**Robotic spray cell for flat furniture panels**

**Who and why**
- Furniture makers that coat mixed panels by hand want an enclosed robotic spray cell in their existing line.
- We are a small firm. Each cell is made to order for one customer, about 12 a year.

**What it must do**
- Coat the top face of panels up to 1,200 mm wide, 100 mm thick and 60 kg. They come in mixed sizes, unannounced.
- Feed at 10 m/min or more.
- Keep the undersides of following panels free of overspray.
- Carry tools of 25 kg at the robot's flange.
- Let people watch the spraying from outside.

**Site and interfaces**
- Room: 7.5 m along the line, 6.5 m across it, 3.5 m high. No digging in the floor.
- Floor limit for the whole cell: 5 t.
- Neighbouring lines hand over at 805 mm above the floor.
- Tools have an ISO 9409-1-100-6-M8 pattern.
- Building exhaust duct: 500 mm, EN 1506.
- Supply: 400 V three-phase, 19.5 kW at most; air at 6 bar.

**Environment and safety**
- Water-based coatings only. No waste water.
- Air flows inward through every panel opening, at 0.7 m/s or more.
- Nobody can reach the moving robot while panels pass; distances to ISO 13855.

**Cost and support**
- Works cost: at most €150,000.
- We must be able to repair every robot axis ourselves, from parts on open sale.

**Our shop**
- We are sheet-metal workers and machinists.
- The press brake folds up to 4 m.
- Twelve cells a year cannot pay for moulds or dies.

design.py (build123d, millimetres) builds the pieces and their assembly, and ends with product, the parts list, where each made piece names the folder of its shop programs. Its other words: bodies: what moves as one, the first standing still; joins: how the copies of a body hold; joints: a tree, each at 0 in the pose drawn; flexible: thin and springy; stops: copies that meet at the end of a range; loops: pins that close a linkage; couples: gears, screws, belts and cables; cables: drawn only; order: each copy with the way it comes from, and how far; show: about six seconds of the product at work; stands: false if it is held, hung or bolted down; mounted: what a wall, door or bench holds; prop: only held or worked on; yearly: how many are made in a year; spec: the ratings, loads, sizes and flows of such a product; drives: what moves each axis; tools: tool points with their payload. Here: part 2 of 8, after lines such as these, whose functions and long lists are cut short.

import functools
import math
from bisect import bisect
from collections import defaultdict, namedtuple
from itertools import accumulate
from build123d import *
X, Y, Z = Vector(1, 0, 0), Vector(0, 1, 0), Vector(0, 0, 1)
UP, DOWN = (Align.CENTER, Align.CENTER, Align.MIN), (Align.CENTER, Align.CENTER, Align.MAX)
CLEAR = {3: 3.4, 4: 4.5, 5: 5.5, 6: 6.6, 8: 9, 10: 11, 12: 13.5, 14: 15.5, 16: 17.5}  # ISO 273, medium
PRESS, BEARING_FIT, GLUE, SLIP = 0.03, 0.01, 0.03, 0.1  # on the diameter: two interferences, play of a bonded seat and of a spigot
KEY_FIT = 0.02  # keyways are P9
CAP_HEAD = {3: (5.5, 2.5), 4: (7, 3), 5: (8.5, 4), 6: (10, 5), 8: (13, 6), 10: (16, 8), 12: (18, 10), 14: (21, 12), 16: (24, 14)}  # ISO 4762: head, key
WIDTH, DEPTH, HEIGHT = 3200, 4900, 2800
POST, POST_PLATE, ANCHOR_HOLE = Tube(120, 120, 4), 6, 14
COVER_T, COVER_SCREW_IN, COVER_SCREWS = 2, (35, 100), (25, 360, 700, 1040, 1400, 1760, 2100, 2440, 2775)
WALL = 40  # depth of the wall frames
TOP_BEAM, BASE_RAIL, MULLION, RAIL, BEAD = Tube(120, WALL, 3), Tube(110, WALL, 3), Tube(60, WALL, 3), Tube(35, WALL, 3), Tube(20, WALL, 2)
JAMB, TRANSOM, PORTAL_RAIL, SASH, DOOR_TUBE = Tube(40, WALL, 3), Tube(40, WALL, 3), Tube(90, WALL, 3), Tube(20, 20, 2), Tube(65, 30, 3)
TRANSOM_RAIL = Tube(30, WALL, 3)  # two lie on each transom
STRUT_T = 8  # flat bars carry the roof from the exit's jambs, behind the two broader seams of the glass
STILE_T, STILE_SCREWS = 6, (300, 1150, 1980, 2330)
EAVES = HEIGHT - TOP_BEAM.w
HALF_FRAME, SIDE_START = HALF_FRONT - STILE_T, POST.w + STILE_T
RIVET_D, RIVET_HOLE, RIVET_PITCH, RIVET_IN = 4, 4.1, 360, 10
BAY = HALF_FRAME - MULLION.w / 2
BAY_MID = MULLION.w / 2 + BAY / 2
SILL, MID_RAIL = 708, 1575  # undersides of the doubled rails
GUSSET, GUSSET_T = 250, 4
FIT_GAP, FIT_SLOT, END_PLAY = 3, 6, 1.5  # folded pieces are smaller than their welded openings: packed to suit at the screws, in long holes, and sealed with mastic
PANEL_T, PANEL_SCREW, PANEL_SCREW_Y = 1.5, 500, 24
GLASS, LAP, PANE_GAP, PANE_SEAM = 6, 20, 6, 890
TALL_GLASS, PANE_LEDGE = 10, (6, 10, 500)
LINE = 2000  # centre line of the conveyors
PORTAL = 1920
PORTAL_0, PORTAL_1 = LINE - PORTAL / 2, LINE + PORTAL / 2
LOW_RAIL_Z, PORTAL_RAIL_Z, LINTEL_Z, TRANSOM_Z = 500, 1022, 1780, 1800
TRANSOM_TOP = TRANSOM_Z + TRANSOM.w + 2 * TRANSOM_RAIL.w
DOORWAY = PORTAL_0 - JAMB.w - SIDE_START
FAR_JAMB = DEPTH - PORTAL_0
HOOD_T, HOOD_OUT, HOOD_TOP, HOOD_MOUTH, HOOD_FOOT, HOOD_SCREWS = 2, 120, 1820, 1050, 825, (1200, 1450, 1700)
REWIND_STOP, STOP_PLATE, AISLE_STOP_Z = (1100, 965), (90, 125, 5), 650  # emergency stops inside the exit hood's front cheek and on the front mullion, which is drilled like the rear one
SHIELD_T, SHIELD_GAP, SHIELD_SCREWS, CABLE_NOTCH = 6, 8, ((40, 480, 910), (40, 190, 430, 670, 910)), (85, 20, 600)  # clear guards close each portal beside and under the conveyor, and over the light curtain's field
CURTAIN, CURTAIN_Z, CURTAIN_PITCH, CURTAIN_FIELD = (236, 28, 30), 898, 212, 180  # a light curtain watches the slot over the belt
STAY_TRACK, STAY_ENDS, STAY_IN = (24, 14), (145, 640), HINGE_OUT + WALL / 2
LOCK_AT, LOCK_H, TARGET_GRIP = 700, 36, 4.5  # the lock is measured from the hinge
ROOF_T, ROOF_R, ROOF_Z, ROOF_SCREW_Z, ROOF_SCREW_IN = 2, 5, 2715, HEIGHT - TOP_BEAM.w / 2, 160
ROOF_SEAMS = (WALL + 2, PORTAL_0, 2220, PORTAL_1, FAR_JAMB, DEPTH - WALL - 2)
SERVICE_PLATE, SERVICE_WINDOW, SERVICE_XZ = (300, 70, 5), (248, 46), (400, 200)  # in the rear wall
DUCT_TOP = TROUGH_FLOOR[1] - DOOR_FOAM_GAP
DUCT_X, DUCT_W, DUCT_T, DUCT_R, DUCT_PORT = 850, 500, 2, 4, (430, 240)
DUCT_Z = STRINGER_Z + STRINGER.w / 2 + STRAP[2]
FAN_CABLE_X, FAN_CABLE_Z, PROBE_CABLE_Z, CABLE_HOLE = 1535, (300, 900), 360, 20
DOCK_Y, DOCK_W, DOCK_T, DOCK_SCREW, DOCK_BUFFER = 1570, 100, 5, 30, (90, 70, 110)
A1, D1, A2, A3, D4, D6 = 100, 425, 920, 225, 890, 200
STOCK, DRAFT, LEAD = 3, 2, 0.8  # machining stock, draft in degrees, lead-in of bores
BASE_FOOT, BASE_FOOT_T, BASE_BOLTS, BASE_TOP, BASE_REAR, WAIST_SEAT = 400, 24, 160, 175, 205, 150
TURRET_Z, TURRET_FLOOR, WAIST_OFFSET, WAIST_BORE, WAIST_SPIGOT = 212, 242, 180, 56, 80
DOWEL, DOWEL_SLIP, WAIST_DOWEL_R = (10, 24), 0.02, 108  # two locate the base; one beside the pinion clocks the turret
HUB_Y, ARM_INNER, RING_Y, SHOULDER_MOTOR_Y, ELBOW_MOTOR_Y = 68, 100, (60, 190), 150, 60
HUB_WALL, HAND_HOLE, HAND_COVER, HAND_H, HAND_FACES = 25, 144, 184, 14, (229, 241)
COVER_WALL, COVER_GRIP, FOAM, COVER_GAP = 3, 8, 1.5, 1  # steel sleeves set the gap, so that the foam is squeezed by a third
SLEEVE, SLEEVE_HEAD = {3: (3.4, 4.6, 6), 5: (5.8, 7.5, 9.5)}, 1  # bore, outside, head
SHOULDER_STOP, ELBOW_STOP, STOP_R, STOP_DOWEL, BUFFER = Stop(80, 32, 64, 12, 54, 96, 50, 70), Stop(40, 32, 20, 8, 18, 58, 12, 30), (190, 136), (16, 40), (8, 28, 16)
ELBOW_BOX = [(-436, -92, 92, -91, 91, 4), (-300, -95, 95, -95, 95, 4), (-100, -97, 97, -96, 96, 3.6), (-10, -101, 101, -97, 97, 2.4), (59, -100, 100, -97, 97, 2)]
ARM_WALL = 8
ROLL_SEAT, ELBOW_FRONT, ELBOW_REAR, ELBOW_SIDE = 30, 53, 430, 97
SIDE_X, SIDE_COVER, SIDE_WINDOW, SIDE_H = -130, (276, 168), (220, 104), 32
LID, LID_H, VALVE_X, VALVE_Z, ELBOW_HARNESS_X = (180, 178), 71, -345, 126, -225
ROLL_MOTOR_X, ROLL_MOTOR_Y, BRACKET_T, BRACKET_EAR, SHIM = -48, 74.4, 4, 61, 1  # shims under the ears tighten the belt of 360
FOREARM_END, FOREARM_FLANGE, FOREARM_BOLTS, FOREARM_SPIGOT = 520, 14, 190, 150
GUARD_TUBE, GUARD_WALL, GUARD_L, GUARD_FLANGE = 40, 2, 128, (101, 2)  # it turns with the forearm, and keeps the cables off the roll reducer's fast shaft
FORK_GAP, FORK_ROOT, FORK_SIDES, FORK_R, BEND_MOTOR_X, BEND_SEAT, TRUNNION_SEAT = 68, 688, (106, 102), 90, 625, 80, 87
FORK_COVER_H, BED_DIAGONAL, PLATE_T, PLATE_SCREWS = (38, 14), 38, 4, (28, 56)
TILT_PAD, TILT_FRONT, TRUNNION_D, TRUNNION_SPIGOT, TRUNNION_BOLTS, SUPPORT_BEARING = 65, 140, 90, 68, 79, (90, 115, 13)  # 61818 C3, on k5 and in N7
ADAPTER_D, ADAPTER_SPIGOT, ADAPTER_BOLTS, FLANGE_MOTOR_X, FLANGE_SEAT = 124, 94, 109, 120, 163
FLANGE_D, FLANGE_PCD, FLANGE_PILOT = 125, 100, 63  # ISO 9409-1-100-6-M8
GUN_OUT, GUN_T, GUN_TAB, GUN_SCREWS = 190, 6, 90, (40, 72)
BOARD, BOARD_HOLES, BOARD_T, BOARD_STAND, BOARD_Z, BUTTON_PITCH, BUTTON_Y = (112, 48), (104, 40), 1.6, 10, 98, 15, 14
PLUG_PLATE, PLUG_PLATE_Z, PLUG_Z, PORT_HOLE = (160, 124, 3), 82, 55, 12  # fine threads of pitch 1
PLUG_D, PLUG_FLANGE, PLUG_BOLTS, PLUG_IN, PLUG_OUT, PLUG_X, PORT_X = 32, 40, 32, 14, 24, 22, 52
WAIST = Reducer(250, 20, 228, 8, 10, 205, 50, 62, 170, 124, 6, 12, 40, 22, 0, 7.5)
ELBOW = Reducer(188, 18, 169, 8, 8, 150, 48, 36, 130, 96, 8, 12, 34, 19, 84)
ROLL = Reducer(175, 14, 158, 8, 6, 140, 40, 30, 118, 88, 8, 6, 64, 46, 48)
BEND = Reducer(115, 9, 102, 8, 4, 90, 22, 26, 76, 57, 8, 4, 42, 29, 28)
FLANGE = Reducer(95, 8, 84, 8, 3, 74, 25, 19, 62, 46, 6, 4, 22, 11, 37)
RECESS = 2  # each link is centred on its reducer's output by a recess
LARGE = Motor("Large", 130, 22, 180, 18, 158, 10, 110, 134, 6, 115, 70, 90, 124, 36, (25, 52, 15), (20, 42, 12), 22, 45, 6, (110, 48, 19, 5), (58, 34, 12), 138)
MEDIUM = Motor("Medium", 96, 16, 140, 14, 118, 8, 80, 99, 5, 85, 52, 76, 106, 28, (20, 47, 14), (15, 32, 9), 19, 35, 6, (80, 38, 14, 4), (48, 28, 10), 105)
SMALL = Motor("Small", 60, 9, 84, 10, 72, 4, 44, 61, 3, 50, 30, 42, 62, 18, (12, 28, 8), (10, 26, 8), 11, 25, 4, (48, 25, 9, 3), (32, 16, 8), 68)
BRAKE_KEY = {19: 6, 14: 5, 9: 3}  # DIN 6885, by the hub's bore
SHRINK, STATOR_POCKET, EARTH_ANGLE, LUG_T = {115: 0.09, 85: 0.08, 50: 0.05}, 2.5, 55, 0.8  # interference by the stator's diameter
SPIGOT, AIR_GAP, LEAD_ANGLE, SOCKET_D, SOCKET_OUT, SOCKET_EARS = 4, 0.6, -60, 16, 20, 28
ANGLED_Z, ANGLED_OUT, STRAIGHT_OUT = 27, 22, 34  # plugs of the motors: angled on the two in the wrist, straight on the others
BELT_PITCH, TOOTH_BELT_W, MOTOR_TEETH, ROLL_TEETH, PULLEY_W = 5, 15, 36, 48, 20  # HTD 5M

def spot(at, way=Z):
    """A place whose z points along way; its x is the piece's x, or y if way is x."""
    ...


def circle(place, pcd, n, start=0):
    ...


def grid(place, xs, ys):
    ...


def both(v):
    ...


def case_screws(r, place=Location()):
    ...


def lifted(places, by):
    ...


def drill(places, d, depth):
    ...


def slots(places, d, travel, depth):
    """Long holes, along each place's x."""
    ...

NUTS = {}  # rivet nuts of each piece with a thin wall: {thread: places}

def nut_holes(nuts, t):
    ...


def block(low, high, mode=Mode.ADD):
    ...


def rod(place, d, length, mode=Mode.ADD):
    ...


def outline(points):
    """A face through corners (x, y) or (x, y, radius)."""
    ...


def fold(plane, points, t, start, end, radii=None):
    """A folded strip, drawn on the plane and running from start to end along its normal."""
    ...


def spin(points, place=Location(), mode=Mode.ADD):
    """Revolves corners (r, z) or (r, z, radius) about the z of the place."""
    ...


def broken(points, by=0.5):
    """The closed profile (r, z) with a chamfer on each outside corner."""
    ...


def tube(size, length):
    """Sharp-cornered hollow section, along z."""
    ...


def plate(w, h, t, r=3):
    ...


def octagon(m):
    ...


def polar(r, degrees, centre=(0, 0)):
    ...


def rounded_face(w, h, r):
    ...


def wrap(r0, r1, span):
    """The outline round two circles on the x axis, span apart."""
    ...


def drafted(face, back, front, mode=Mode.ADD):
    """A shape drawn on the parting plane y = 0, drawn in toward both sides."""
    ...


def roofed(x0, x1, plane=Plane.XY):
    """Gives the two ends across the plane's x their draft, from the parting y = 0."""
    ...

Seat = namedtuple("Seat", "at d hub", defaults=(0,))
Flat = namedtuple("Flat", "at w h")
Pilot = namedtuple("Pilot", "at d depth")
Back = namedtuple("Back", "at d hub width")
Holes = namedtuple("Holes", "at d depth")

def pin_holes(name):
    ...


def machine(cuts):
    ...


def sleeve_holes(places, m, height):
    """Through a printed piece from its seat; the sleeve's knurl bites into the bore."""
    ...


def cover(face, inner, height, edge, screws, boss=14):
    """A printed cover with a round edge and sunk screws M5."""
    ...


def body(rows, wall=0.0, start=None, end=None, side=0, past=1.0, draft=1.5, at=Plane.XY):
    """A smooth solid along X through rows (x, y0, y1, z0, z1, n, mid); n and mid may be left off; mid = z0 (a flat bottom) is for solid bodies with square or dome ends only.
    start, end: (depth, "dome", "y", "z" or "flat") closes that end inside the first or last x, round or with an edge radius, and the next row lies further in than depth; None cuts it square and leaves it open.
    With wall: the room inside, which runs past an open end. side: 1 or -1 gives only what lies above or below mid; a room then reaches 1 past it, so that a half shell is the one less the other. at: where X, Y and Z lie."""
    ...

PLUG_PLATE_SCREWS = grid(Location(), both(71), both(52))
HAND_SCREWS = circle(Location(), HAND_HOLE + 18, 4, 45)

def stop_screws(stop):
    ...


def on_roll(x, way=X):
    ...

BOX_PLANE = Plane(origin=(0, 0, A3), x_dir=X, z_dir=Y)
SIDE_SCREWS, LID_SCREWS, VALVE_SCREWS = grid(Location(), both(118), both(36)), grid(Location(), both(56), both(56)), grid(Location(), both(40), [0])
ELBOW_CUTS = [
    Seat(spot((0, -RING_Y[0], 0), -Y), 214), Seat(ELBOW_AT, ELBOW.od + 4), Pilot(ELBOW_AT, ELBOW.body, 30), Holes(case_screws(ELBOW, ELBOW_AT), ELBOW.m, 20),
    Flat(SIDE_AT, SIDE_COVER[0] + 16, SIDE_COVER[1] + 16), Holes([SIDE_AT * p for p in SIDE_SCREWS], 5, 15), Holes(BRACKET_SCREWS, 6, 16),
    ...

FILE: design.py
@functools.cache
def elbow_skin():
    with BuildPart() as skin:
        add(body(ELBOW_BOX, at=BOX_PLANE))
        roofed(-ELBOW_REAR - 5, ELBOW_FRONT + 5)
        spin([(0, -RING_Y[0] - STOCK), (105, -RING_Y[0] - STOCK), (110, 0), (108, 35, 40), (98, ELBOW_MOTOR_Y + STOCK), (0, ELBOW_MOTOR_Y + STOCK)], spot((0, 0, 0), Y))
        drafted(outline([(-95, 20), (72, 60), (44, 128, 20), (40, 165), (-175, 165), (-170, 128, 20)]), 42, 46)  # neck
        drafted(Pos(SIDE_X, A3) * rounded_face(SIDE_COVER[0] + 8, SIDE_COVER[1] + 8, 38), 0, ELBOW_SIDE + STOCK)  # rim of the side window
        drafted(outline([(VALVE_X - 55, 145), (VALVE_X - 55, VALVE_Z - STOCK - 1), (VALVE_X + 55, VALVE_Z - STOCK - 1), (VALVE_X + 55, 145)]), 26, 26)  # pad of the valve block
        drafted(outline([polar(100, 7), (*polar(150, 7), 6), (*polar(148, 23), 6), polar(100, 32)]), 94, 20)  # stop, down
        drafted(outline([polar(100, 98), polar(160, 98), polar(160, 82), polar(100, 76)]), 94, 0)  # stop, back
    return skin.part


@functools.cache
def elbow_room():
    seat, bore = ELBOW.out - HUB_Y, ELBOW.body / 2 - STOCK
    with BuildPart() as room:
        add(body(ELBOW_BOX, ARM_WALL, at=BOX_PLANE))
        block((20 - ELBOW_REAR, -150, 0), (ROLL_SEAT - 22, 150, 400), Mode.INTERSECT)
        block((SIDE_X - SIDE_COVER[0] / 2, ELBOW_SIDE - 21, 100), (SIDE_X + SIDE_COVER[0] / 2 - 3, 150, 350), Mode.SUBTRACT)
        block((VALVE_X - 52, -14, 100), (VALVE_X + 52, 14, VALVE_Z + 21), Mode.SUBTRACT)
        drafted(outline([(-160, 160), (-160, 130, 15), (*polar(110, 152), 4), polar(110, 130), polar(110, 108), (*polar(110, 86), 4), (6, 160)]), 30, 34)  # neck
        spin([(0, -ELBOW_REAR - 48), (68, -ELBOW_REAR - 45), (68, 40 - ELBOW_REAR), (0, 40 - ELBOW_REAR)], on_roll(0))
        spin([(0, -20), (ROLL.body / 2 - STOCK, -20), (ROLL.body / 2 - STOCK, ROLL_SEAT + STOCK), (ROLL.od / 2 - 2, ROLL_SEAT + STOCK), (ROLL.od / 2 - 2, ELBOW_FRONT + 40), (0, ELBOW_FRONT + 43)], on_roll(0))
        extrude(Plane.XZ.offset(-50) * (Pos(SIDE_X, A3) * rounded_face(*SIDE_WINDOW, 10)), amount=ELBOW_SIDE - 49, dir=Y)
        spin([(0, -100), (88, -100), (ELBOW.od / 2 - 1, -RING_Y[0] - STOCK), (ELBOW.od / 2 - 2, seat - STOCK), (bore, seat - STOCK), (bore, -6), (96, -6, 8), (92, ELBOW_MOTOR_Y - 20, 8), (MEDIUM.pilot / 2 - STOCK, ELBOW_MOTOR_Y - 20),
              (MEDIUM.pilot / 2 - STOCK, ELBOW_MOTOR_Y + STOCK), (34, 95), (0, 95)], spot((0, 0, 0), Y))
    return room.part


def make_elbow_housing():
    with BuildPart() as housing:
        add(elbow_skin())
        add(elbow_room(), mode=Mode.SUBTRACT)
        machine(ELBOW_CUTS)
        pin_holes("Elbow housing")
    return housing.part


def on_forearm(x, way=X):
    return spot((x, 0, 0), way)


FOREARM_ROOT = ROLL_SEAT + ROLL.out
ROOT_WALL = 16
FOREARM_RING = circle(Location(), FOREARM_BOLTS, 12, 15)
FOREARM_SCREWS = [on_forearm(FOREARM_END - FOREARM_FLANGE, -X) * p for p in FOREARM_RING]
FOREARM_CUTS = [
    Seat(on_forearm(FOREARM_ROOT - RECESS, -X), 216), Pilot(on_forearm(FOREARM_ROOT - RECESS, -X), ROLL.outd, RECESS), Back(on_forearm(FOREARM_ROOT + ROOT_WALL, -X), 102, 0, 6),
    Holes(circle(on_forearm(FOREARM_ROOT, -X), ROLL.opcd, ROLL.on), CLEAR[ROLL.om], ROOT_WALL + 1),
    Seat(on_forearm(FOREARM_END + SPIGOT), 224), Seat(on_forearm(FOREARM_END), 224, FOREARM_SPIGOT - SLIP), Back(on_forearm(FOREARM_END - FOREARM_FLANGE), 224, 176, 10),
    Holes([on_forearm(FOREARM_END) * p for p in FOREARM_RING], CLEAR[8], FOREARM_FLANGE + 1)]


def forearm_skin():
    back = FOREARM_END - FOREARM_FLANGE
    with BuildPart() as skin:
        spin([(0, FOREARM_ROOT - 8), (99, FOREARM_ROOT - 8), (100, 135, 20), (91, 158, 20), (91, 222, 10), (95, 232, 6), (95, 252, 6), (87, 268, 30), (85, back - 4, 3), (104, back - 2), (104, FOREARM_END + 10), (0, FOREARM_END + 10)], on_forearm(0))
        roofed(FOREARM_ROOT - 7, FOREARM_END + 9)
    return skin.part


def forearm_room():
    with BuildPart() as room:
        spin([(0, 8), (33, 10), (33, FOREARM_ROOT + ROOT_WALL + STOCK), (91, FOREARM_ROOT + ROOT_WALL + STOCK, 12), (92, 130, 15), (83, 153, 25), (83, 255, 30), (79, 268, 20), (78, 485, 15), (67, 500, 10), (67, FOREARM_END + 55), (0, FOREARM_END + 58)], on_forearm(0))
    return room.part


def make_forearm():
    with BuildPart() as forearm:
        add(forearm_skin())
        add(forearm_room(), mode=Mode.SUBTRACT)
        machine(FOREARM_CUTS)
        pin_holes("Forearm")
    return forearm.part


def on_bend(y, way=Y, x=D4):
    return spot((x, y, 0), way)


BELT_SPAN = D4 - BEND_MOTOR_X
FORK_COVER_AT = on_bend(FORK_SIDES[0], Y, BEND_MOTOR_X), on_bend(-FORK_SIDES[1], -Y, BEND_MOTOR_X)
FORK_COVER_SCREWS = [Pos(-64, 0), Pos(BELT_SPAN + 72, 0), *grid(Location(), [140], both(68))]
MOTOR_PLATE_SCREWS = grid(Location(), both(PLATE_SCREWS[0]), both(PLATE_SCREWS[1]))
FORK_GUIDE = on_bend(-FORK_SIDES[1], -Y, FOREARM_END + 11)
FORK_CUTS = [
    Flat(on_bend(FORK_SIDES[0], Y, 760), 480, 210), Seat(on_bend(BEND_SEAT), BEND.od + 3), Pilot(on_bend(BEND_SEAT), BEND.body, 14), Holes(case_screws(BEND, on_bend(BEND_SEAT)), BEND.m, 13),
    Holes([FORK_COVER_AT[0] * p for p in FORK_COVER_SCREWS + MOTOR_PLATE_SCREWS], 5, 15),
    Flat(on_bend(-FORK_SIDES[1], -Y, 760), 480, 210), Seat(on_bend(-TRUNNION_SEAT, -Y), 121), Pilot(on_bend(-TRUNNION_SEAT, -Y), SUPPORT_BEARING[1] - PRESS, SUPPORT_BEARING[2]), Seat(on_bend(2 - FORK_GAP, -Y), 108),
    Holes([FORK_COVER_AT[1] * p for p in FORK_COVER_SCREWS], 5, 15), Holes([FORK_GUIDE], 6, 13),
    Seat(on_forearm(FOREARM_END, -X), 224), Pilot(on_forearm(FOREARM_END, -X), FOREARM_SPIGOT, SPIGOT + 1), Holes([on_forearm(FOREARM_END, -X) * p for p in FOREARM_RING], 8, 20)]


def fork_skin():
    with BuildPart() as skin:
        drafted(Pos(BEND_MOTOR_X, 0) * wrap(FORK_R - 4, FORK_R, BELT_SPAN), FORK_SIDES[1] + STOCK, FORK_SIDES[0] + STOCK)
        spin([(0, FOREARM_END - 6), (104, FOREARM_END - STOCK), (104, FOREARM_END + 26, 25), (80, 630), (0, 630)], on_forearm(0))
    return skin.part


def fork_room():
    with BuildPart() as room:
        drafted(outline([(1020, -130), (1020, 130), (FORK_ROOT - 2, 130), (FORK_ROOT - 2, -130)]), FORK_GAP, FORK_GAP)  # between the cheeks
        for way, floor, face in ((Y, BEND_SEAT + STOCK, FORK_SIDES[0]), (-Y, TRUNNION_SEAT + STOCK, FORK_SIDES[1])):
            extrude(Plane(on_bend(way.Y * floor, way, BEND_MOTOR_X)) * wrap(45, 62, BELT_SPAN), amount=face - floor + 1, dir=way)
        rod(on_bend(-FORK_SIDES[1], Y, BEND_MOTOR_X), 88, sum(FORK_SIDES))
        spin([(0, -125), (47, -125), (50, -FORK_SIDES[1] - STOCK), (50, 0), (42, 0), (42, FORK_SIDES[0] + STOCK), (39, 130), (0, 130)], on_bend(0))
        extrude(Plane.XZ.offset(-66) * (Pos(616, 0) * rounded_face(122, 146, 55)), amount=132, dir=-Y)  # room of the motor
        spin([(0, FOREARM_END - 50), (71, FOREARM_END - 47), (71, 560), (60, 600), (0, 600)], on_forearm(0))
    return room.part


def make_wrist_fork():
    with BuildPart() as fork:
        add(fork_skin())
        add(fork_room(), mode=Mode.SUBTRACT)
        machine(FORK_CUTS)
        pin_holes("Wrist fork")
    return fork.part


TILT_WALL = 12
TILT_OUT, TILT_IDLE = spot((0, TILT_PAD, 0), Y), spot((0, -TILT_PAD, 0), -Y)
TILT_CUTS = [
    Seat(TILT_OUT, 112), Pilot(TILT_OUT, BEND.outd, RECESS), Back(TILT_OUT * Pos(0, 0, -RECESS - TILT_WALL), 66, 0, 5), Holes(circle(TILT_OUT * Pos(0, 0, -RECESS), BEND.opcd, BEND.on), CLEAR[BEND.om], TILT_WALL + 1),
    Seat(TILT_IDLE, 112), Pilot(TILT_IDLE, TRUNNION_SPIGOT, 20), Holes(circle(TILT_IDLE, TRUNNION_BOLTS, 4, 45), 4, 12),
    Seat(on_forearm(TILT_FRONT), 140), Pilot(on_forearm(TILT_FRONT), ADAPTER_SPIGOT, 22), Holes(circle(on_forearm(TILT_FRONT), ADAPTER_BOLTS, 6), 5, 15)]


def tilt_skin():
    pad = TILT_PAD + STOCK
    with BuildPart() as skin:
        spin([(0, -pad), (47, -pad), (50, -61, 4), (76, -58, 22), (80, 0), (76, 58, 22), (50, 61, 4), (47, pad), (0, pad)], spot((0, 0, 0), Y))
        spin([(0, 0), (56, 0), (ADAPTER_D / 2, 100, 100), (ADAPTER_D / 2, TILT_FRONT + STOCK), (0, TILT_FRONT + STOCK + 2)], on_forearm(0))
    return skin.part


def tilt_room():
    with BuildPart() as room:
        spin([(0, -90), (29, -90), (31, -TILT_PAD - STOCK), (31, -48), (67, -48, 16), (71, 0), (67, 48, 16), (21.5, 48), (21.5, TILT_PAD + STOCK), (20, 90), (0, 90)], spot((0, 0, 0), Y))
        spin([(0, 0), (45, 0), (45, TILT_FRONT + 40), (0, TILT_FRONT + 42)], on_forearm(0))
    return room.part


def make_wrist_housing():
    with BuildPart() as housing:
        add(tilt_skin())
        add(tilt_room(), mode=Mode.SUBTRACT)
        machine(TILT_CUTS)
        pin_holes("Wrist housing")
    return housing.part


# ---------------------------------------------------------------- Arm: covers, brackets and turned pieces

ON_BED = Rot(0, 0, BED_DIAGONAL)
RIMS = {  # each cover's outline, outside and inside
    "Hand hole": [Face(Wire.make_circle(HAND_COVER / 2 - t)) for t in (0, COVER_WALL)],
    "Elbow side": [rounded_face(SIDE_COVER[0] - 2 * t, SIDE_COVER[1] - 2 * t, 34 - t) for t in (0, COVER_WALL)],
    "Elbow lid": [rounded_face(LID[0] - 2 * t, LID[1] - 2 * t, 52 - t) for t in (0, COVER_WALL)],
    "Fork": [ON_BED * wrap(FORK_R - 8 - t, FORK_R - 4 - t, BELT_SPAN) for t in (0, COVER_WALL)]}


def make_gasket(outer, inner):
    """At its free thickness, under the cover."""
    with BuildPart() as part:
        extrude(outer, amount=FOAM, dir=-Z)
        extrude(inner, amount=FOAM, dir=-Z, mode=Mode.SUBTRACT)
    return part.part


def make_cover_sleeve(m):
    bore, outside, head = (d / 2 for d in SLEEVE[m])
    with BuildPart() as part:
        spin([(bore, -COVER_GAP), (outside, -COVER_GAP), (outside, COVER_GRIP), (head, COVER_GRIP), (head, COVER_GRIP + SLEEVE_HEAD), (bore, COVER_GRIP + SLEEVE_HEAD)])
    return part.part


def make_hand_hole_cover():
    with BuildPart() as part:
        cover(*RIMS["Hand hole"], HAND_H, 7, HAND_SCREWS, 17)
    return part.part


def make_elbow_side_cover():
    with BuildPart() as part:
        cover(*RIMS["Elbow side"], SIDE_H, 12, SIDE_SCREWS)
    return part.part


def make_elbow_lid():
    with BuildPart() as part:
        cover(*RIMS["Elbow lid"], LID_H, 16, LID_SCREWS)
    return part.part


def make_fork_cover(height, edge):
    """It lies diagonally, as on the printer's bed."""
    with BuildPart() as part:
        cover(*RIMS["Fork"], height, edge, [ON_BED * p for p in FORK_COVER_SCREWS])
    return part.part


def stop_block(stop):
    plate(stop.w, stop.h, stop.high)
    drill(lifted(stop_screws(stop), stop.high), CLEAR[stop.m], stop.high)
    drill(lifted(stop_screws(stop), stop.high), CAP_HEAD[stop.m][0] + 2, stop.high - stop.grip)


def make_shoulder_stop_block():
    """The dowel takes the blow's shear, the screws its moment."""
    with BuildPart() as part:
        stop_block(SHOULDER_STOP)
        pin_holes("Shoulder stop block")
    return part.part


def make_elbow_stop_block():
    with BuildPart() as part:
        stop_block(ELBOW_STOP)
    return part.part


GUARD_SCREWS = circle(Location(), ROLL.opcd, ROLL.on)


def make_guard_tube():
    return make_sleeve(GUARD_TUBE - 2 * GUARD_WALL, GUARD_TUBE, GUARD_FLANGE[1] - GUARD_L, GUARD_FLANGE[1])


def make_guard_flange():
    d, t = GUARD_FLANGE
    with BuildPart() as part:
        add(make_sleeve(GUARD_TUBE + 0.3, d, 0, t))
        drill(lifted(GUARD_SCREWS, t), CLEAR[ROLL.om], t)
    return part.part


def motor_face(place):
    drill([place], SMALL.pilot + 0.3, 10)
    drill(circle(place, SMALL.pcd, 4), SMALL.m, 10)


def make_roll_motor_bracket():
    """Its origin is the motor's face on its axis; x points out of the housing, z along the motor's shaft."""
    rim = ELBOW_SIDE + SHIM - ROLL_MOTOR_Y
    with BuildPart() as part:
        extrude(outline([(0, -46), (35, -46), (35, -72), (48, -72, 3), (48, 72, 3), (35, 72), (35, 46), (-46, 46, 8), (-46, -46, 8)]), amount=BRACKET_T)
        for start in (-72, 50):
            fold(Plane.XZ, [(rim, 40), (rim, 0), (40, 0)], BRACKET_T, start, start + 22)
        motor_face(Pos(0, 0, BRACKET_T))
        drill([spot((rim + BRACKET_T, y, 27), X) for y in both(BRACKET_EAR)], CLEAR[6], BRACKET_T)
    return part.part


def make_bend_motor_plate():
    with BuildPart() as part:
        plate(2 * PLATE_SCREWS[0] + 34, 2 * PLATE_SCREWS[1] + 16, PLATE_T, 12)
        motor_face(Pos(0, 0, PLATE_T))
        with BuildSketch():  # slots to tighten the belt
            with Locations(*MOTOR_PLATE_SCREWS):
                SlotCenterToCenter(3, CLEAR[5])
        extrude(amount=PLATE_T, mode=Mode.SUBTRACT)
    return part.part


TRUNNION_L = TRUNNION_SEAT - TILT_PAD + 4
TRUNNION_SCREWS = circle(Pos(0, 0, TRUNNION_L), TRUNNION_BOLTS, 4, 45)


def make_trunnion():
    spigot, journal = (TRUNNION_SPIGOT - SLIP) / 2, (TRUNNION_D + BEARING_FIT) / 2
    with BuildPart() as part:
        spin(broken([(18, -5), (spigot, -5), (spigot, 0), (journal, 0), (journal, TRUNNION_L - 4), (journal + 3, TRUNNION_L - 4), (journal + 3, TRUNNION_L), (18, TRUNNION_L)], LEAD))
        drill(TRUNNION_SCREWS, CLEAR[4], TRUNNION_L)
    return part.part


ADAPTER_L, ADAPTER_FACE = FLANGE_SEAT - FLANGE_MOTOR_X, TILT_FRONT - FLANGE_MOTOR_X
ADAPTER_SCREWS = circle(Pos(0, 0, ADAPTER_L), ADAPTER_BOLTS, 6)


def make_flange_drive_adapter():
    spigot, floor = (ADAPTER_SPIGOT - SLIP) / 2, ADAPTER_L - FLANGE.depth - 1
    with BuildPart() as part:
        spin(broken([(SMALL.pilot / 2, 0), (spigot, 0), (spigot, ADAPTER_FACE), (ADAPTER_D / 2, ADAPTER_FACE), (ADAPTER_D / 2, ADAPTER_L), (FLANGE.body / 2, ADAPTER_L), (FLANGE.body / 2, floor), (SMALL.pilot / 2, floor)], LEAD))
        drill(circle(spot((0, 0, 0), -Z), SMALL.pcd, 4), SMALL.m, 12)
        drill(case_screws(FLANGE, Pos(0, 0, ADAPTER_L)), FLANGE.m, 11)
        drill(ADAPTER_SCREWS, CLEAR[5], ADAPTER_L - ADAPTER_FACE)
        drill(ADAPTER_SCREWS, 9.5, 6)
        pin_holes("Flange drive adapter")
    return part.part


FLANGE_T = D6 - FLANGE_SEAT - FLANGE.out
TOOL_SCREWS, TOOL_PIN = circle(Location(), FLANGE_PCD, 6, 30), Pos(FLANGE_PCD / 2, 0)
FLANGE_SCREWS = circle(Pos(0, 0, -6), FLANGE.opcd, FLANGE.on)


def make_tool_flange():
    under, skirt = -FLANGE_T - RECESS, FLANGE_SEAT + 3 - D6
    with BuildPart() as part:
        spin(broken([(10, -6), (10, -FLANGE_T), (FLANGE.outd / 2, -FLANGE_T), (FLANGE.outd / 2, under), (57, under), (57, skirt), (FLANGE_D / 2, skirt), (FLANGE_D / 2, 0), (FLANGE_PILOT / 2, 0), (FLANGE_PILOT / 2, -6)], LEAD))
        drill(TOOL_SCREWS, 8, -under)
        drill([TOOL_PIN], 8, 11)
        drill(FLANGE_SCREWS, CLEAR[4], FLANGE_T)
        drill(FLANGE_SCREWS, 8, 5)
        pin_holes("Tool flange")
    return part.part


GUN_HOLES = [spot((-GUN_OUT, 0, z), -X) for z in GUN_SCREWS]


def make_gun_bracket():
    with BuildPart() as part:
        fold(Plane.XZ, [(-GUN_OUT, GUN_TAB), (-GUN_OUT, 0), (-30, 0)], GUN_T, -25, 25)
        rod(Location(), FLANGE_D - 1, GUN_T)
        drill([Pos(0, 0, GUN_T)], FLANGE_PILOT, GUN_T)
        drill(lifted(TOOL_SCREWS, GUN_T), CLEAR[8], GUN_T)
        drill(lifted([TOOL_PIN], GUN_T), 8.3, GUN_T)
        drill(GUN_HOLES, CLEAR[6], GUN_T)
    return part.part


BOARD_AT = Pos(0, BOARD_Z - PLUG_PLATE_Z)
BOARD_SCREWS = grid(Location(), both(BOARD_HOLES[0] / 2), both(BOARD_HOLES[1] / 2))
BUTTONS = [(BUTTON_PITCH * (k - 2.5), BUTTON_Y) for k in range(6)]
LED_AT, LIGHT_PIPE, PLUNGER = (-49, 4), (4, 11), (6, 7.7)
PLUGS, PORTS = (grid(Location(), both(x), [PLUG_Z - PLUG_PLATE_Z]) for x in (PLUG_X, PORT_X))
PLUG_SCREWS = grid(Location(), both(PLUG_BOLTS / 2), both(PLUG_BOLTS / 2))


def make_plug_plate():
    t = PLUG_PLATE[2]
    with BuildPart() as part:
        plate(*PLUG_PLATE, 8)
        drill(lifted(PLUG_PLATE_SCREWS, t), CLEAR[5], t)
        drill(lifted(PLUGS, t), PLUG_D + 0.5, t)
        drill([at * p for at in lifted(PLUGS, t) for p in PLUG_SCREWS], 3, t)
        drill(lifted(PORTS, t), PORT_HOLE, t)
        drill([BOARD_AT * p for p in lifted(BOARD_SCREWS, t)], 3, t)
        drill([BOARD_AT * Pos(x, y, t) for x, y in BUTTONS], 9, t)
        drill([BOARD_AT * Pos(*LED_AT, t)], LIGHT_PIPE[0], t)
    return part.part


def make_button_membrane():
    """A plunger reaches through the plate to each button."""
    with BuildPart() as part:
        plate(6 * BUTTON_PITCH + 2, 16, 0.5, 2)
        for x, _ in BUTTONS:
            rod(spot((x, 0, 0), -Z), *PLUNGER)
    return part.part


def make_brake_board():
    with BuildPart() as part:
        plate(*BOARD, BOARD_T, 2)
        drill(lifted(BOARD_SCREWS, BOARD_T), 3.2, BOARD_T)
    return part.part


# ---------------------------------------------------------------- Servo motors: the mounting face is z = 0, the shaft points up

def jacket_end(m):
    return -m.ft - m.jacket


def brake_face(m):
    return jacket_end(m) - m.rear[2] - 1


def ties(m, z, way=Z):
    return circle(spot((0, 0, z), way), m.tie, 4, 45)


def shield_screws(m, z):
    return ties(m, z, -Z)[::2]


def cap_screws(m, z):
    return ties(m, z, -Z)[1::2]


def cap_thread(m):
    return min(m.tie_m, 5)


def brake_screws(m, z):
    return circle(spot((0, 0, z), -Z), m.brake[0] - 10, 3)


def lead_way(m, z):
    """Where the stator's lead passes the rear shield and the brake."""
    return Rot(0, 0, LEAD_ANGLE) * Pos(m.brake[0] / 2 - 5, 0, z)


def lead_d(m):
    return m.brake[3] - 1


def encoder_screws(m, z):
    return circle(spot((0, 0, z), -Z), m.encoder[0] + 8, 2, 90)


def socket_place(m):
    end = jacket_end(m) - m.cap
    return spot((0, 0, end), -Z) if m is SMALL else spot((0, m.af / 2, end + 22), Y)


def keys(m):
    """Place and width of the keys of the output and of the brake's hub."""
    seats = (m.out, m.key, m.out_l / 2 + 3), (m.brake[2], BRAKE_KEY[m.brake[2]], brake_face(m) - m.brake[1] / 2 + 1)
    return [(spot((d / 2 - 0.6 * width, 0, z), X) * Rot(0, 0, 90), width) for d, width, z in seats]


def key_length(m):
    return m.out_l - 13 if m is not SMALL else 14


def jacket_bore(m):
    return m.stator - SHRINK[m.stator]


def stator_screw(m, r):
    """The jacket is shrunk on; a set screw in a pocket of the stator holds it when the motor is hot."""
    return spot((-r, 0, -m.ft - m.jacket / 2), -X)


def earth_screw(m):
    """On the brake's body, which is screwed to bare metal of the rear shield."""
    return spot((*polar(m.brake[0] / 2 - 4, EARTH_ANGLE), brake_face(m) - m.brake[1]), -Z)


def make_front_shield(m):
    spigot = (jacket_bore(m) - SLIP) / 2
    seat, seal, inner = (m.front[1] - BEARING_FIT) / 2, m.front[1] // 2 - 3, -m.ft - SPIGOT
    with BuildPart() as part:
        spin(broken([(seat, inner), (spigot, inner), (spigot, -m.ft), (m.flange / 2, -m.ft), (m.flange / 2, 0), ((m.pilot - SLIP) / 2, 0), ((m.pilot - SLIP) / 2, 3), (seal, 3),
                     (seal, inner + m.front[2]), (seat, inner + m.front[2])]))
        drill(circle(Location(), m.pcd, 4), CLEAR[m.m], m.ft)
        drill(ties(m, 0), CLEAR[m.tie_m], m.ft)
        drill(ties(m, 0), CAP_HEAD[m.tie_m][0] + 1, m.tie_m + 1)
    return part.part


def make_jacket(m):
    bore = jacket_bore(m) / 2
    with BuildPart() as part:
        extrude(Pos(0, 0, jacket_end(m)) * outline(octagon(m)), amount=m.jacket)
        spin([(0, -m.ft), (0, jacket_end(m)), (bore + 0.5, jacket_end(m)), (bore, jacket_end(m) + 0.5), (bore, -m.ft - 0.5), (bore + 0.5, -m.ft)], mode=Mode.SUBTRACT)
        drill(ties(m, -m.ft) + shield_screws(m, jacket_end(m)), m.tie_m, 3 * m.tie_m + 3)
        drill([stator_screw(m, m.af / 2)], 4, m.af / 2 - bore + 1)
    return part.part


def rear_shield_blank(m):
    top, seat, spigot, rim = jacket_end(m) + SPIGOT, (m.rear[1] + GLUE) / 2, (jacket_bore(m) - SLIP) / 2, math.ceil(math.hypot(*octagon(m)[0]) + 0.5)
    with BuildPart() as blank:
        spin(broken([(seat - 3, brake_face(m)), (rim, brake_face(m)), (rim, jacket_end(m)), (spigot, jacket_end(m)), (spigot, top), (seat, top), (seat, top - m.rear[2] - 0.3), (seat - 3, top - m.rear[2] - 0.3)], 0.4))
    return blank.part


def make_rear_shield(m):
    top, rim = jacket_end(m) + SPIGOT, jacket_end(m) - brake_face(m)
    with BuildPart() as part:
        add(rear_shield_blank(m))
        extrude(Pos(0, 0, brake_face(m)) * outline(octagon(m)), amount=rim + SPIGOT, mode=Mode.INTERSECT)
        drill(shield_screws(m, brake_face(m)), CLEAR[m.tie_m], rim)
        drill(shield_screws(m, brake_face(m)), CAP_HEAD[m.tie_m][0] + 1, m.tie_m + 0.5)
        drill(cap_screws(m, brake_face(m)), cap_thread(m), rim)
        drill(brake_screws(m, brake_face(m)), m.brake[3], top - brake_face(m))
        drill([lead_way(m, top)], 2 * lead_d(m), top - brake_face(m))
    return part.part


def make_rotor_shaft(m):
    front, rear, brake = -m.ft - SPIGOT, jacket_end(m) + SPIGOT, brake_face(m) - m.brake[1]
    steps = [(m.encoder[2] - GLUE, brake - m.encoder[1], brake), (m.brake[2] - GLUE, brake, brake_face(m)), (m.rear[0] + BEARING_FIT, brake_face(m), rear), (m.rear[0] + 4, rear, rear + 3), (m.seat, rear + 3, front - 3),
             (m.front[0] + 4, front - 3, front), (m.front[0] + BEARING_FIT, front, 4), (m.out - GLUE, 4, m.out_l)]
    with BuildPart() as part:
        spin(broken([(0, steps[0][1]), *((d / 2, z) for d, *ends in steps for z in ends), (0, m.out_l)], 0.25))
        for place, width in keys(m):
            with BuildSketch(place):
                SlotOverall(key_length(m), width - KEY_FIT)
            extrude(amount=width, mode=Mode.SUBTRACT)
    return part.part


SOCKET_SCREWS = grid(Location(), both(SOCKET_EARS / 2), [0])


def cap_seat(m):
    return brake_face(m) - COVER_GAP


def cap_rim(m):
    return [Face(Wire.make_circle((m.brake[0] + 3 + t) / 2)) for t in (m.tie_m, 0)]


def make_motor_cap(m):
    end = jacket_end(m) - m.cap
    height = cap_seat(m) - end
    with BuildPart() as part:
        extrude(Pos(0, 0, end) * outline(octagon(m)), amount=height)
        chamfer(part.edges().group_by(Axis.Z)[0], m.af / 30)
        extrude(Pos(0, 0, end + 6) * cap_rim(m)[1], amount=height, mode=Mode.SUBTRACT)
        sleeve_holes(cap_screws(m, cap_seat(m)), cap_thread(m), height)
        drill([socket_place(m)], SOCKET_D + 0.5, 12)
        drill([socket_place(m) * p for p in SOCKET_SCREWS], 2.3, 12)
    return part.part


def make_stator(m):
    low, over = -m.ft - (m.jacket + m.stack) / 2, (m.jacket - m.stack) / 2 - SPIGOT - 1
    inner, outer, top = m.rotor / 2 + AIR_GAP, m.stator / 2, low + m.stack
    with BuildPart() as part:
        spin([(inner, low), (inner + 1, low), (inner + 1, low - over, 2), (outer - 2, low - over, 2), (outer - 2, low), (outer, low), (outer, top), (outer - 2, top), (outer - 2, top + over, 2), (inner + 1, top + over, 2), (inner + 1, top), (inner, top)])
        drill([stator_screw(m, outer)], 4.1, STATOR_POCKET)
    return part.part

def make_sleeve(bore, od, low, high):
    with BuildPart() as part:
        spin([(bore / 2, low), (od / 2, low), (od / 2, high), (bore / 2, high)])
    return part.part


def make_rotor(m):
    return make_sleeve(m.seat + 0.04, m.rotor, -m.ft - (m.jacket + m.stack) / 2, -m.ft - (m.jacket - m.stack) / 2)


def make_inner_ring(size):
    return make_sleeve(size[0], size[0] + 0.32 * (size[1] - size[0]), 0, size[2])


def make_outer_ring(size):
    return make_sleeve(size[0] + 0.32 * (size[1] - size[0]) + 0.5, size[1], 0, size[2])


def make_shaft_seal(m):
    return make_sleeve(m.front[0], 2 * (m.front[1] // 2 - 3) + 0.2, -2, 3)


def make_brake_coil(m):
    od, length, bore, screw = m.brake
    with BuildPart() as part:
        add(make_sleeve(2 * bore + 1, od, brake_face(m) - length, brake_face(m)))
        drill(brake_screws(m, brake_face(m) - length), CLEAR[screw], length)
        drill(encoder_screws(m, brake_face(m) - length), 3, 8)
        drill([earth_screw(m)], 4, 8)
        with Locations(lead_way(m, brake_face(m)) * Pos(4, 0)):  # groove for the motor's lead
            Box(8 + 2 * lead_d(m), 2 * lead_d(m), length, align=DOWN, mode=Mode.SUBTRACT)
    return part.part


def make_brake_hub(m):
    _, length, bore, _ = m.brake
    with BuildPart() as part:
        rod(Pos(0, 0, brake_face(m) - length + 3), 2 * bore, length - 4)
        keyed_bore(Pos(0, 0, brake_face(m)), bore, BRAKE_KEY[bore], length)
    return part.part


def make_encoder_body(m):
    od, length, bore = m.encoder
    top = brake_face(m) - m.brake[1]
    with BuildPart() as part:
        with BuildSketch(Plane.XY.offset(top - 2)):
            SlotCenterToCenter(od + 8, 7, rotation=90)
        extrude(amount=2)
        rod(Pos(0, 0, top - length), od - 1, length)
        drill([Pos(0, 0, top)], bore + 7, length)
        drill(encoder_screws(m, top - 2), CLEAR[3], 2)
    return part.part


def make_encoder_hub(m):
    top = brake_face(m) - m.brake[1]
    return make_sleeve(m.encoder[2], m.encoder[2] + 6, top - m.encoder[1], top - 1)


def make_key(width, height, length):
    with BuildPart() as part:
        with BuildSketch():
            SlotOverall(length, width)
        extrude(amount=height)
    return part.part


def make_motor_socket():
    with BuildPart() as part:
        rod(Pos(0, 0, -5), SOCKET_D, SOCKET_OUT + 5)
        with BuildSketch():
            RectangleRounded(SOCKET_EARS + 8, SOCKET_D + 4, 5)
        extrude(amount=2)
        drill(lifted(SOCKET_SCREWS, 2), 3.2, 2)
    return part.part


def make_straight_plug():
    """On a motor's socket."""
    with BuildPart() as part:
        spin([(SOCKET_D / 2, SOCKET_OUT - 10), (11, SOCKET_OUT - 10), (11, SOCKET_OUT + 4), (8, STRAIGHT_OUT), (0, STRAIGHT_OUT), (0, SOCKET_OUT), (SOCKET_D / 2, SOCKET_OUT)])
    return part.part


def make_angled_plug():
    """On a motor's socket, with its outlet toward -x."""
    with BuildPart() as part:
        spin([(SOCKET_D / 2, SOCKET_OUT - 10), (11, SOCKET_OUT - 10), (11, ANGLED_Z + 7, 4), (0, ANGLED_Z + 7), (0, SOCKET_OUT), (SOCKET_D / 2, SOCKET_OUT)])
        rod(spot((0, 0, ANGLED_Z), -X), 12, ANGLED_OUT)
    return part.part


def make_base_socket():
    with BuildPart() as part:
        rod(Pos(0, 0, -PLUG_IN), PLUG_D, PLUG_IN + PLUG_OUT)
        plate(PLUG_FLANGE, PLUG_FLANGE, 3, 4)
        drill(lifted(PLUG_SCREWS, 3), CLEAR[3], 3)
    return part.part


def make_socket(d, flange, out, inside):
    with BuildPart() as part:
        spin([(0, -inside), (d / 2, -inside), (d / 2, 0), (flange / 2, 0), (flange / 2, 3), (d / 2, 3), (d / 2, out), (0, out)])
    return part.part


# ---------------------------------------------------------------- Reducers and belts, bought: the flange seats on z = 0, the output looks up

def keyed_bore(place, d, key, depth):
    drill([place], d, depth)
    with Locations(place * Pos(d / 4 + 0.22 * key, 0)):
        Box(d / 2 + 0.44 * key, key, depth, align=DOWN, mode=Mode.SUBTRACT)


def hollow(r):
    return r in (ROLL, BEND)


def output_screws(r):
    return circle(Pos(0, 0, r.out), r.opcd, r.on)


def input_screws(r):
    return circle(spot((0, 0, -r.tail), -Z), (r.shaft + r.bore) / 2, 4, 45)


def input_thread(r):
    return 4 if r is ROLL else 3


def make_reducer_case(r):
    spigot = (r.body - SLIP) / 2
    top, core = (r.ft + 4, r.outd) if r is WAIST else (r.out - 5, r.bore + 6 if hollow(r) else r.shaft)
    with BuildPart() as part:
        spin(broken([(core / 2 + 0.4, -r.depth), (spigot, -r.depth), (spigot, 0), (r.od / 2, 0), (r.od / 2, r.ft), (spigot, r.ft), (spigot, top), (core / 2 + 0.4, top)], LEAD))
        drill([Pos(0, 0, top)], r.outd + 0.8, top - 2)
        drill(case_screws(r, Pos(0, 0, r.ft)), CLEAR[r.m], r.ft)
    return part.part


def make_reducer_output(r):
    with BuildPart() as part:
        spin(broken([(0, 2.3), ((r.outd - SLIP) / 2, 2.3), ((r.outd - SLIP) / 2, r.out), (0, r.out)]))
        drill([spot((0, 0, 0), -Z)], (r.bore + 6 if hollow(r) else r.shaft) + 0.8, r.out if hollow(r) else r.out - 6)
        drill(output_screws(r), r.om, 2 * r.om + 3)
    return part.part


def make_reducer_input(r, m=None):
    with BuildPart() as part:
        if hollow(r):
            spin([(r.bore / 2, -r.tail), (r.shaft / 2, -r.tail), (r.shaft / 2, -r.depth - 0.4), (r.bore / 2 + 3, -r.depth - 0.4), (r.bore / 2 + 3, r.out - 3), (r.bore / 2, r.out - 3)])
            drill(input_screws(r), input_thread(r), r.tail - r.depth - 0.4)
        else:
            rod(Pos(0, 0, -r.tail), r.shaft, r.tail + r.out - 7)
            keyed_bore(spot((0, 0, -r.tail), -Z), r.bore, m.key, m.out_l)
    return part.part


WAIST_GRIP = 32
WAIST_SCREWS = circle(spot((0, 0, WAIST.out - WAIST_GRIP), -Z), WAIST.opcd, WAIST.on)
PINION_TOP = TURRET_FLOOR - WAIST_SEAT - 12


def make_waist_reducer_carrier():
    r = WAIST
    with BuildPart() as part:
        spin([(WAIST_BORE / 2, 2 - r.depth), (r.outd / 2, 2 - r.depth), (r.outd / 2, r.ft + 4.3), (100, r.ft + 4.3), (100, r.out), ((WAIST_SPIGOT - SLIP) / 2, r.out), ((WAIST_SPIGOT - SLIP) / 2, r.out + 4), (WAIST_BORE / 2, r.out + 4)])
        with BuildSketch(Plane.XY.offset(r.ft + 12)):  # case of the input gears
            with Locations((-WAIST_OFFSET / 2 - 40, 0)):
                SlotCenterToCenter(WAIST_OFFSET - 80, 64)
        extrude(amount=r.out - r.ft - 12)
        drill([Pos(-WAIST_OFFSET, 0, r.out)], r.shaft + 0.8, 24.3)
        drill([Pos(-WAIST_DOWEL_R, 0, r.out)], DOWEL[0], DOWEL[1] / 2)
        drill(WAIST_SCREWS, CLEAR[r.om], WAIST_GRIP)
        drill(lifted(WAIST_SCREWS, 90), 22, 90)
    return part.part


def make_waist_reducer_pinion():
    with BuildPart() as part:
        rod(Pos(-WAIST_OFFSET, 0, WAIST.out - 24), WAIST.shaft, PINION_TOP - WAIST.out + 24)
        keyed_bore(Pos(-WAIST_OFFSET, 0, PINION_TOP) * Rot(0, 0, 135), WAIST.bore, LARGE.key, 36)
    return part.part


def pulley_radius(teeth):
    return teeth * BELT_PITCH / math.tau - 0.57


PULLEY_GRUB = spot((-SMALL.out / 2 - 8, 0, PULLEY_W / 2), -X)


def make_motor_pulley():
    r = pulley_radius(MOTOR_TEETH)
    with BuildPart() as part:
        spin([(SMALL.out / 2, 0), (r + 3, 0), (r + 3, 1.5), (r, 1.5), (r, PULLEY_W - 1.5), (r + 3, PULLEY_W - 1.5), (r + 3, PULLEY_W), (SMALL.out / 2, PULLEY_W)])
        keyed_bore(Pos(0, 0, PULLEY_W), SMALL.out, SMALL.key, PULLEY_W)
        drill(lifted([PULLEY_GRUB], 16), 4, 26)
    return part.part


ROLL_HUB, PULLEY_GRIP = 4, 12


def make_input_pulley(r, teeth, hub):
    """It has no flanges, so that the belt slides on from the side; the motor's pulley guides it."""
    holes = circle(Pos(0, 0, hub + PULLEY_W), (r.shaft + r.bore) / 2, 4, 45)
    with BuildPart() as part:
        add(make_sleeve(r.bore, 2 * pulley_radius(teeth), 0, hub + PULLEY_W))
        drill(holes, CLEAR[input_thread(r)], hub + PULLEY_W)
        drill(holes, CAP_HEAD[input_thread(r)][0] + 0.5, hub + PULLEY_W - PULLEY_GRIP)
    return part.part


def make_belt(r0, r1, span, t, width):
    with BuildPart() as part:
        extrude(wrap(r0 + t, r1 + t, span), amount=width / 2, both=True)
        extrude(wrap(r0, r1, span), amount=width / 2, both=True, mode=Mode.SUBTRACT)
    return part.part


# ---------------------------------------------------------------- Booth. Wall members run along z; their +y side looks into the booth

def make_member(size, length, *holes, nuts={}):
    """A sawn tube with holes through one wall: (places, diameter)."""
    with BuildPart() as part:
        tube(size, length)
        nut_holes(nuts, size.wall)
        for places, d in holes:
            drill(places, d, size.wall + 0.5)
    return part.part


def side_of(size, way, heights, across=0):
    """Places on the face of a tube that looks along way."""
    out = way * (size.w / 2 if way.X else size.h / 2) + (Y if way.X else X) * across
    return [spot(out + Z * z, way) for z in heights]


COVER_HOLES = [spot(along * inset + Z * z, way) for along, way in ((X, -Y), (Y, -X)) for inset in COVER_SCREW_IN for z in COVER_SCREWS]
NUTS["Post"] = {8: [spot(at + Z * z, way) for at, way in ((Vector(POST.w, WALL / 2), X), (Vector(WALL / 2, POST.w), Y)) for z in STILE_SCREWS]}


def make_post():
    """Its origin is the booth's corner on the floor."""
    w, c = POST.w, COVER_T
    with BuildPart() as part:
        fold(Plane.XY, [(WALL, w), (c, w), (c, c), (w, c), (w, WALL)], POST.wall, POST_PLATE, HEIGHT - POST_PLATE)
        nut_holes(NUTS["Post"], POST.wall)
        drill(lifted(COVER_HOLES, -c), 4, POST.wall)
    return part.part


def make_post_cover():
    with BuildPart() as part:
        fold(Plane.XY, [(0, POST.w), (0, 0), (POST.w, 0)], COVER_T, 0, HEIGHT)
        drill(COVER_HOLES, CLEAR[4], COVER_T)
    return part.part


def make_post_plate():
    return make_flat(rectangle(POST.w - 2 * COVER_T, POST.h - 2 * COVER_T, 4), POST_PLATE, ([Location()], ANCHOR_HOLE))


STILE_HOLES = [spot((STILE_T / 2, 0, z), X) for z in STILE_SCREWS]


def make_end_stile():
    with BuildPart() as part:
        Box(STILE_T, WALL, HEIGHT, align=UP)
        drill(STILE_HOLES, CLEAR[8], STILE_T)
    return part.part


SIDE_L = DEPTH - 2 * SIDE_START
ROOF_BAYS = list(zip(ROOF_SEAMS, ROOF_SEAMS[1:]))
LOCK_PITCH = 60
LOCK_SCREWS = grid(Location(), both(LOCK_PITCH / 2), [0])
TRACK_SCREWS, STAY_SCREWS = grid(Location(), (STAY_ENDS[0] + 13, STAY_ENDS[1] - 13), [0]), (-85, -25)
NUTS["Front base rail"] = {5: side_of(BASE_RAIL, -X, [HALF_FRAME + bay + x for bay in both(BAY_MID) for x in both(PANEL_SCREW)], PANEL_SCREW_Y - WALL / 2)}
NUTS["Sill rail"] = {5: side_of(RAIL, X, [BAY / 2 + x for x in both(PANEL_SCREW)], PANEL_SCREW_Y - WALL / 2)}
NUTS["Side beam"] = {6: side_of(TOP_BEAM, Y, [y - SIDE_START for a, b in ROOF_BAYS for y in (a + ROOF_SCREW_IN, b - ROOF_SCREW_IN)])}
NUTS["Side base rail"] = {6: side_of(BASE_RAIL, -Y, [DOCK_Y - SIDE_START + y for y in both(DOCK_SCREW)])}
NUTS["Door jamb"] = NUTS["Portal jamb"] = NUTS["Portal upright"] = {6: side_of(JAMB, Y, [z - BASE_RAIL.w for z in HOOD_SCREWS]),
                                                                    5: side_of(JAMB, Y, [CURTAIN_Z - BASE_RAIL.w + z for z in both(CURTAIN_PITCH / 2)])}
NUTS["Transom"] = {5: side_of(TRANSOM, X, [LOCK_AT - JAMB.w / 2 + x for x in both(LOCK_PITCH / 2)]), 6: side_of(TRANSOM, X, [p.position.X - JAMB.w / 2 for p in TRACK_SCREWS])}
NUTS["Portal sill"], NUTS["Portal rail"] = ({6: side_of(size, Y, [*row, *(PORTAL - y for y in row)])} for size, row in zip((JAMB, PORTAL_RAIL), SHIELD_SCREWS))
NUTS["Portal rail"][5] = side_of(PORTAL_RAIL, X, [PORTAL / 2 + x for x in both(LOCK_PITCH / 2)])
NUTS["Mullion"] = {5: side_of(MULLION, Y, [AISLE_STOP_Z - BASE_RAIL.w + z for z in both(LOCK_PITCH / 2)])}
RIVET_ROW = [HALF_FRAME / 2 + k * RIVET_PITCH for k in range(-2, 3)]
BEAM_RIVETS, RAIL_RIVETS = ([p for x in both(size.w / 2 - RIVET_IN) for p in side_of(size, -Y, row, x)]
                            for size, row in ((TOP_BEAM, RIVET_ROW), (BASE_RAIL, [HALF_FRAME + x for out in RIVET_ROW[1:] for x in both(out)])))


def make_front_base_rail():
    return make_member(BASE_RAIL, 2 * HALF_FRAME, (RAIL_RIVETS, RIVET_HOLE), nuts=NUTS["Front base rail"])


def make_sill_rail():
    return make_member(RAIL, BAY, nuts=NUTS["Sill rail"])


def make_side_beam():
    return make_member(TOP_BEAM, SIDE_L, nuts=NUTS["Side beam"])


def make_side_base_rail():
    return make_member(BASE_RAIL, SIDE_L, nuts=NUTS["Side base rail"])


def make_jamb(top):
    return make_member(JAMB, top - BASE_RAIL.w, nuts=NUTS["Door jamb"])


def make_transom():
    return make_member(TRANSOM, DOORWAY, nuts=NUTS["Transom"])


def make_transom_rail():
    return make_member(TRANSOM_RAIL, DOORWAY)


def make_roof_strut(foot):
    with BuildPart() as part:
        Box(STRUT_T, JAMB.w, EAVES - foot, align=UP)
    return part.part


def make_portal_rail():
    return make_member(PORTAL_RAIL, PORTAL, nuts=NUTS["Portal rail"])


def make_pane_ledge():
    with BuildPart() as part:
        Box(*PANE_LEDGE)
    return part.part


def make_flat(corners, t, *holes, nuts={}):
    """A laser-cut plate with holes: (places on its underside, diameter)."""
    with BuildPart() as part:
        extrude(outline(corners), amount=t)
        nut_holes(nuts, t)
        for places, d in holes:
            drill(lifted(places, t), d, t)
    return part.part


def rectangle(w, h, r=0):
    return [(-w / 2, -h / 2), (w / 2, -h / 2, r), (w / 2, h / 2, r), (-w / 2, h / 2, r)]


def make_gusset():
    return make_flat([(8, 0), (GUSSET, 0), (GUSSET, 10), (10, GUSSET), (0, GUSSET), (0, 8)], GUSSET_T)


PANEL_H = SILL - BASE_RAIL.w - FIT_GAP
PANEL_HOLES = [spot((x, PANEL_SCREW_Y, z), way) for x in both(PANEL_SCREW) for z, way in ((PANEL_T, Z), (PANEL_H - PANEL_T, -Z))]
DUCT_H = DUCT_TOP - DUCT_Z
PANEL_GROMMETS = [spot((WIDTH / 2 - FAN_CABLE_X - BAY_MID, 1, z - BASE_RAIL.w), -Y) for z in (FAN_CABLE_Z[0], PROBE_CABLE_Z)]


SERVICE_AT = spot((SERVICE_XZ[0], 1 + PANEL_T, SERVICE_XZ[1]), -Y)
SERVICE_SCREWS, SERVICE_PLUGS, SERVICE_PORTS = grid(Location(), both(138), both(24)), grid(Location(), (-100, -54, -8, 38), [0]), grid(Location(), (82, 110), [0])


def make_service_plate():
    return make_flat(rectangle(*SERVICE_PLATE[:2], 4), SERVICE_PLATE[2], (SERVICE_SCREWS, 5), (SERVICE_PLUGS, PLUG_D + 0.5), (SERVICE_PORTS, PORT_HOLE),
                     ([at * p for at in SERVICE_PLUGS for p in PLUG_SCREWS], 3))


def make_lower_panel(duct=False, service=False):
    with BuildPart() as part:
        fold(Plane.YZ, [(WALL - 2, PANEL_H), (1, PANEL_H), (1, 0), (WALL - 2, 0)], PANEL_T, 2 - BAY / 2, BAY / 2 - 2)
        slots(PANEL_HOLES, CLEAR[5], FIT_SLOT, PANEL_T)
        if duct:
            x = WIDTH / 2 - DUCT_X - BAY_MID
            block((x - DUCT_W / 2 - 5, 0, DUCT_Z - BASE_RAIL.w - 5), (x + DUCT_W / 2 + 5, 5, DUCT_TOP - BASE_RAIL.w + 5), Mode.SUBTRACT)
            drill(PANEL_GROMMETS, CABLE_HOLE, PANEL_T)
        if service:
            extrude(SERVICE_AT * rounded_face(*SERVICE_WINDOW, 6), amount=PANEL_T, dir=-Y, mode=Mode.SUBTRACT)
            drill([SERVICE_AT * p for p in lifted(SERVICE_SCREWS, PANEL_T)], CLEAR[5], PANEL_T)
    return part.part


PANE_START, PANE_TOP, UPPER_PANE_Z, WINDOW_Z = MULLION.w / 2 - LAP, EAVES + LAP, MID_RAIL + 2 * RAIL.w - LAP, SILL + 2 * RAIL.w - LAP
SIDE_SEAMS = (POST.w, PORTAL_0 - JAMB.w / 2, LINE, PORTAL_1 + JAMB.w / 2, FAR_JAMB + JAMB.w / 2, DEPTH - POST.w)
SIDE_PANE_Z, PORTAL_PANE_Z, TRANSOM_PANE_Z = BASE_RAIL.w - LAP, LINTEL_Z + JAMB.w - LAP, TRANSOM_TOP - LAP
SIDE_PANE_W = SIDE_SEAMS[1] - SIDE_SEAMS[0] - PANE_GAP
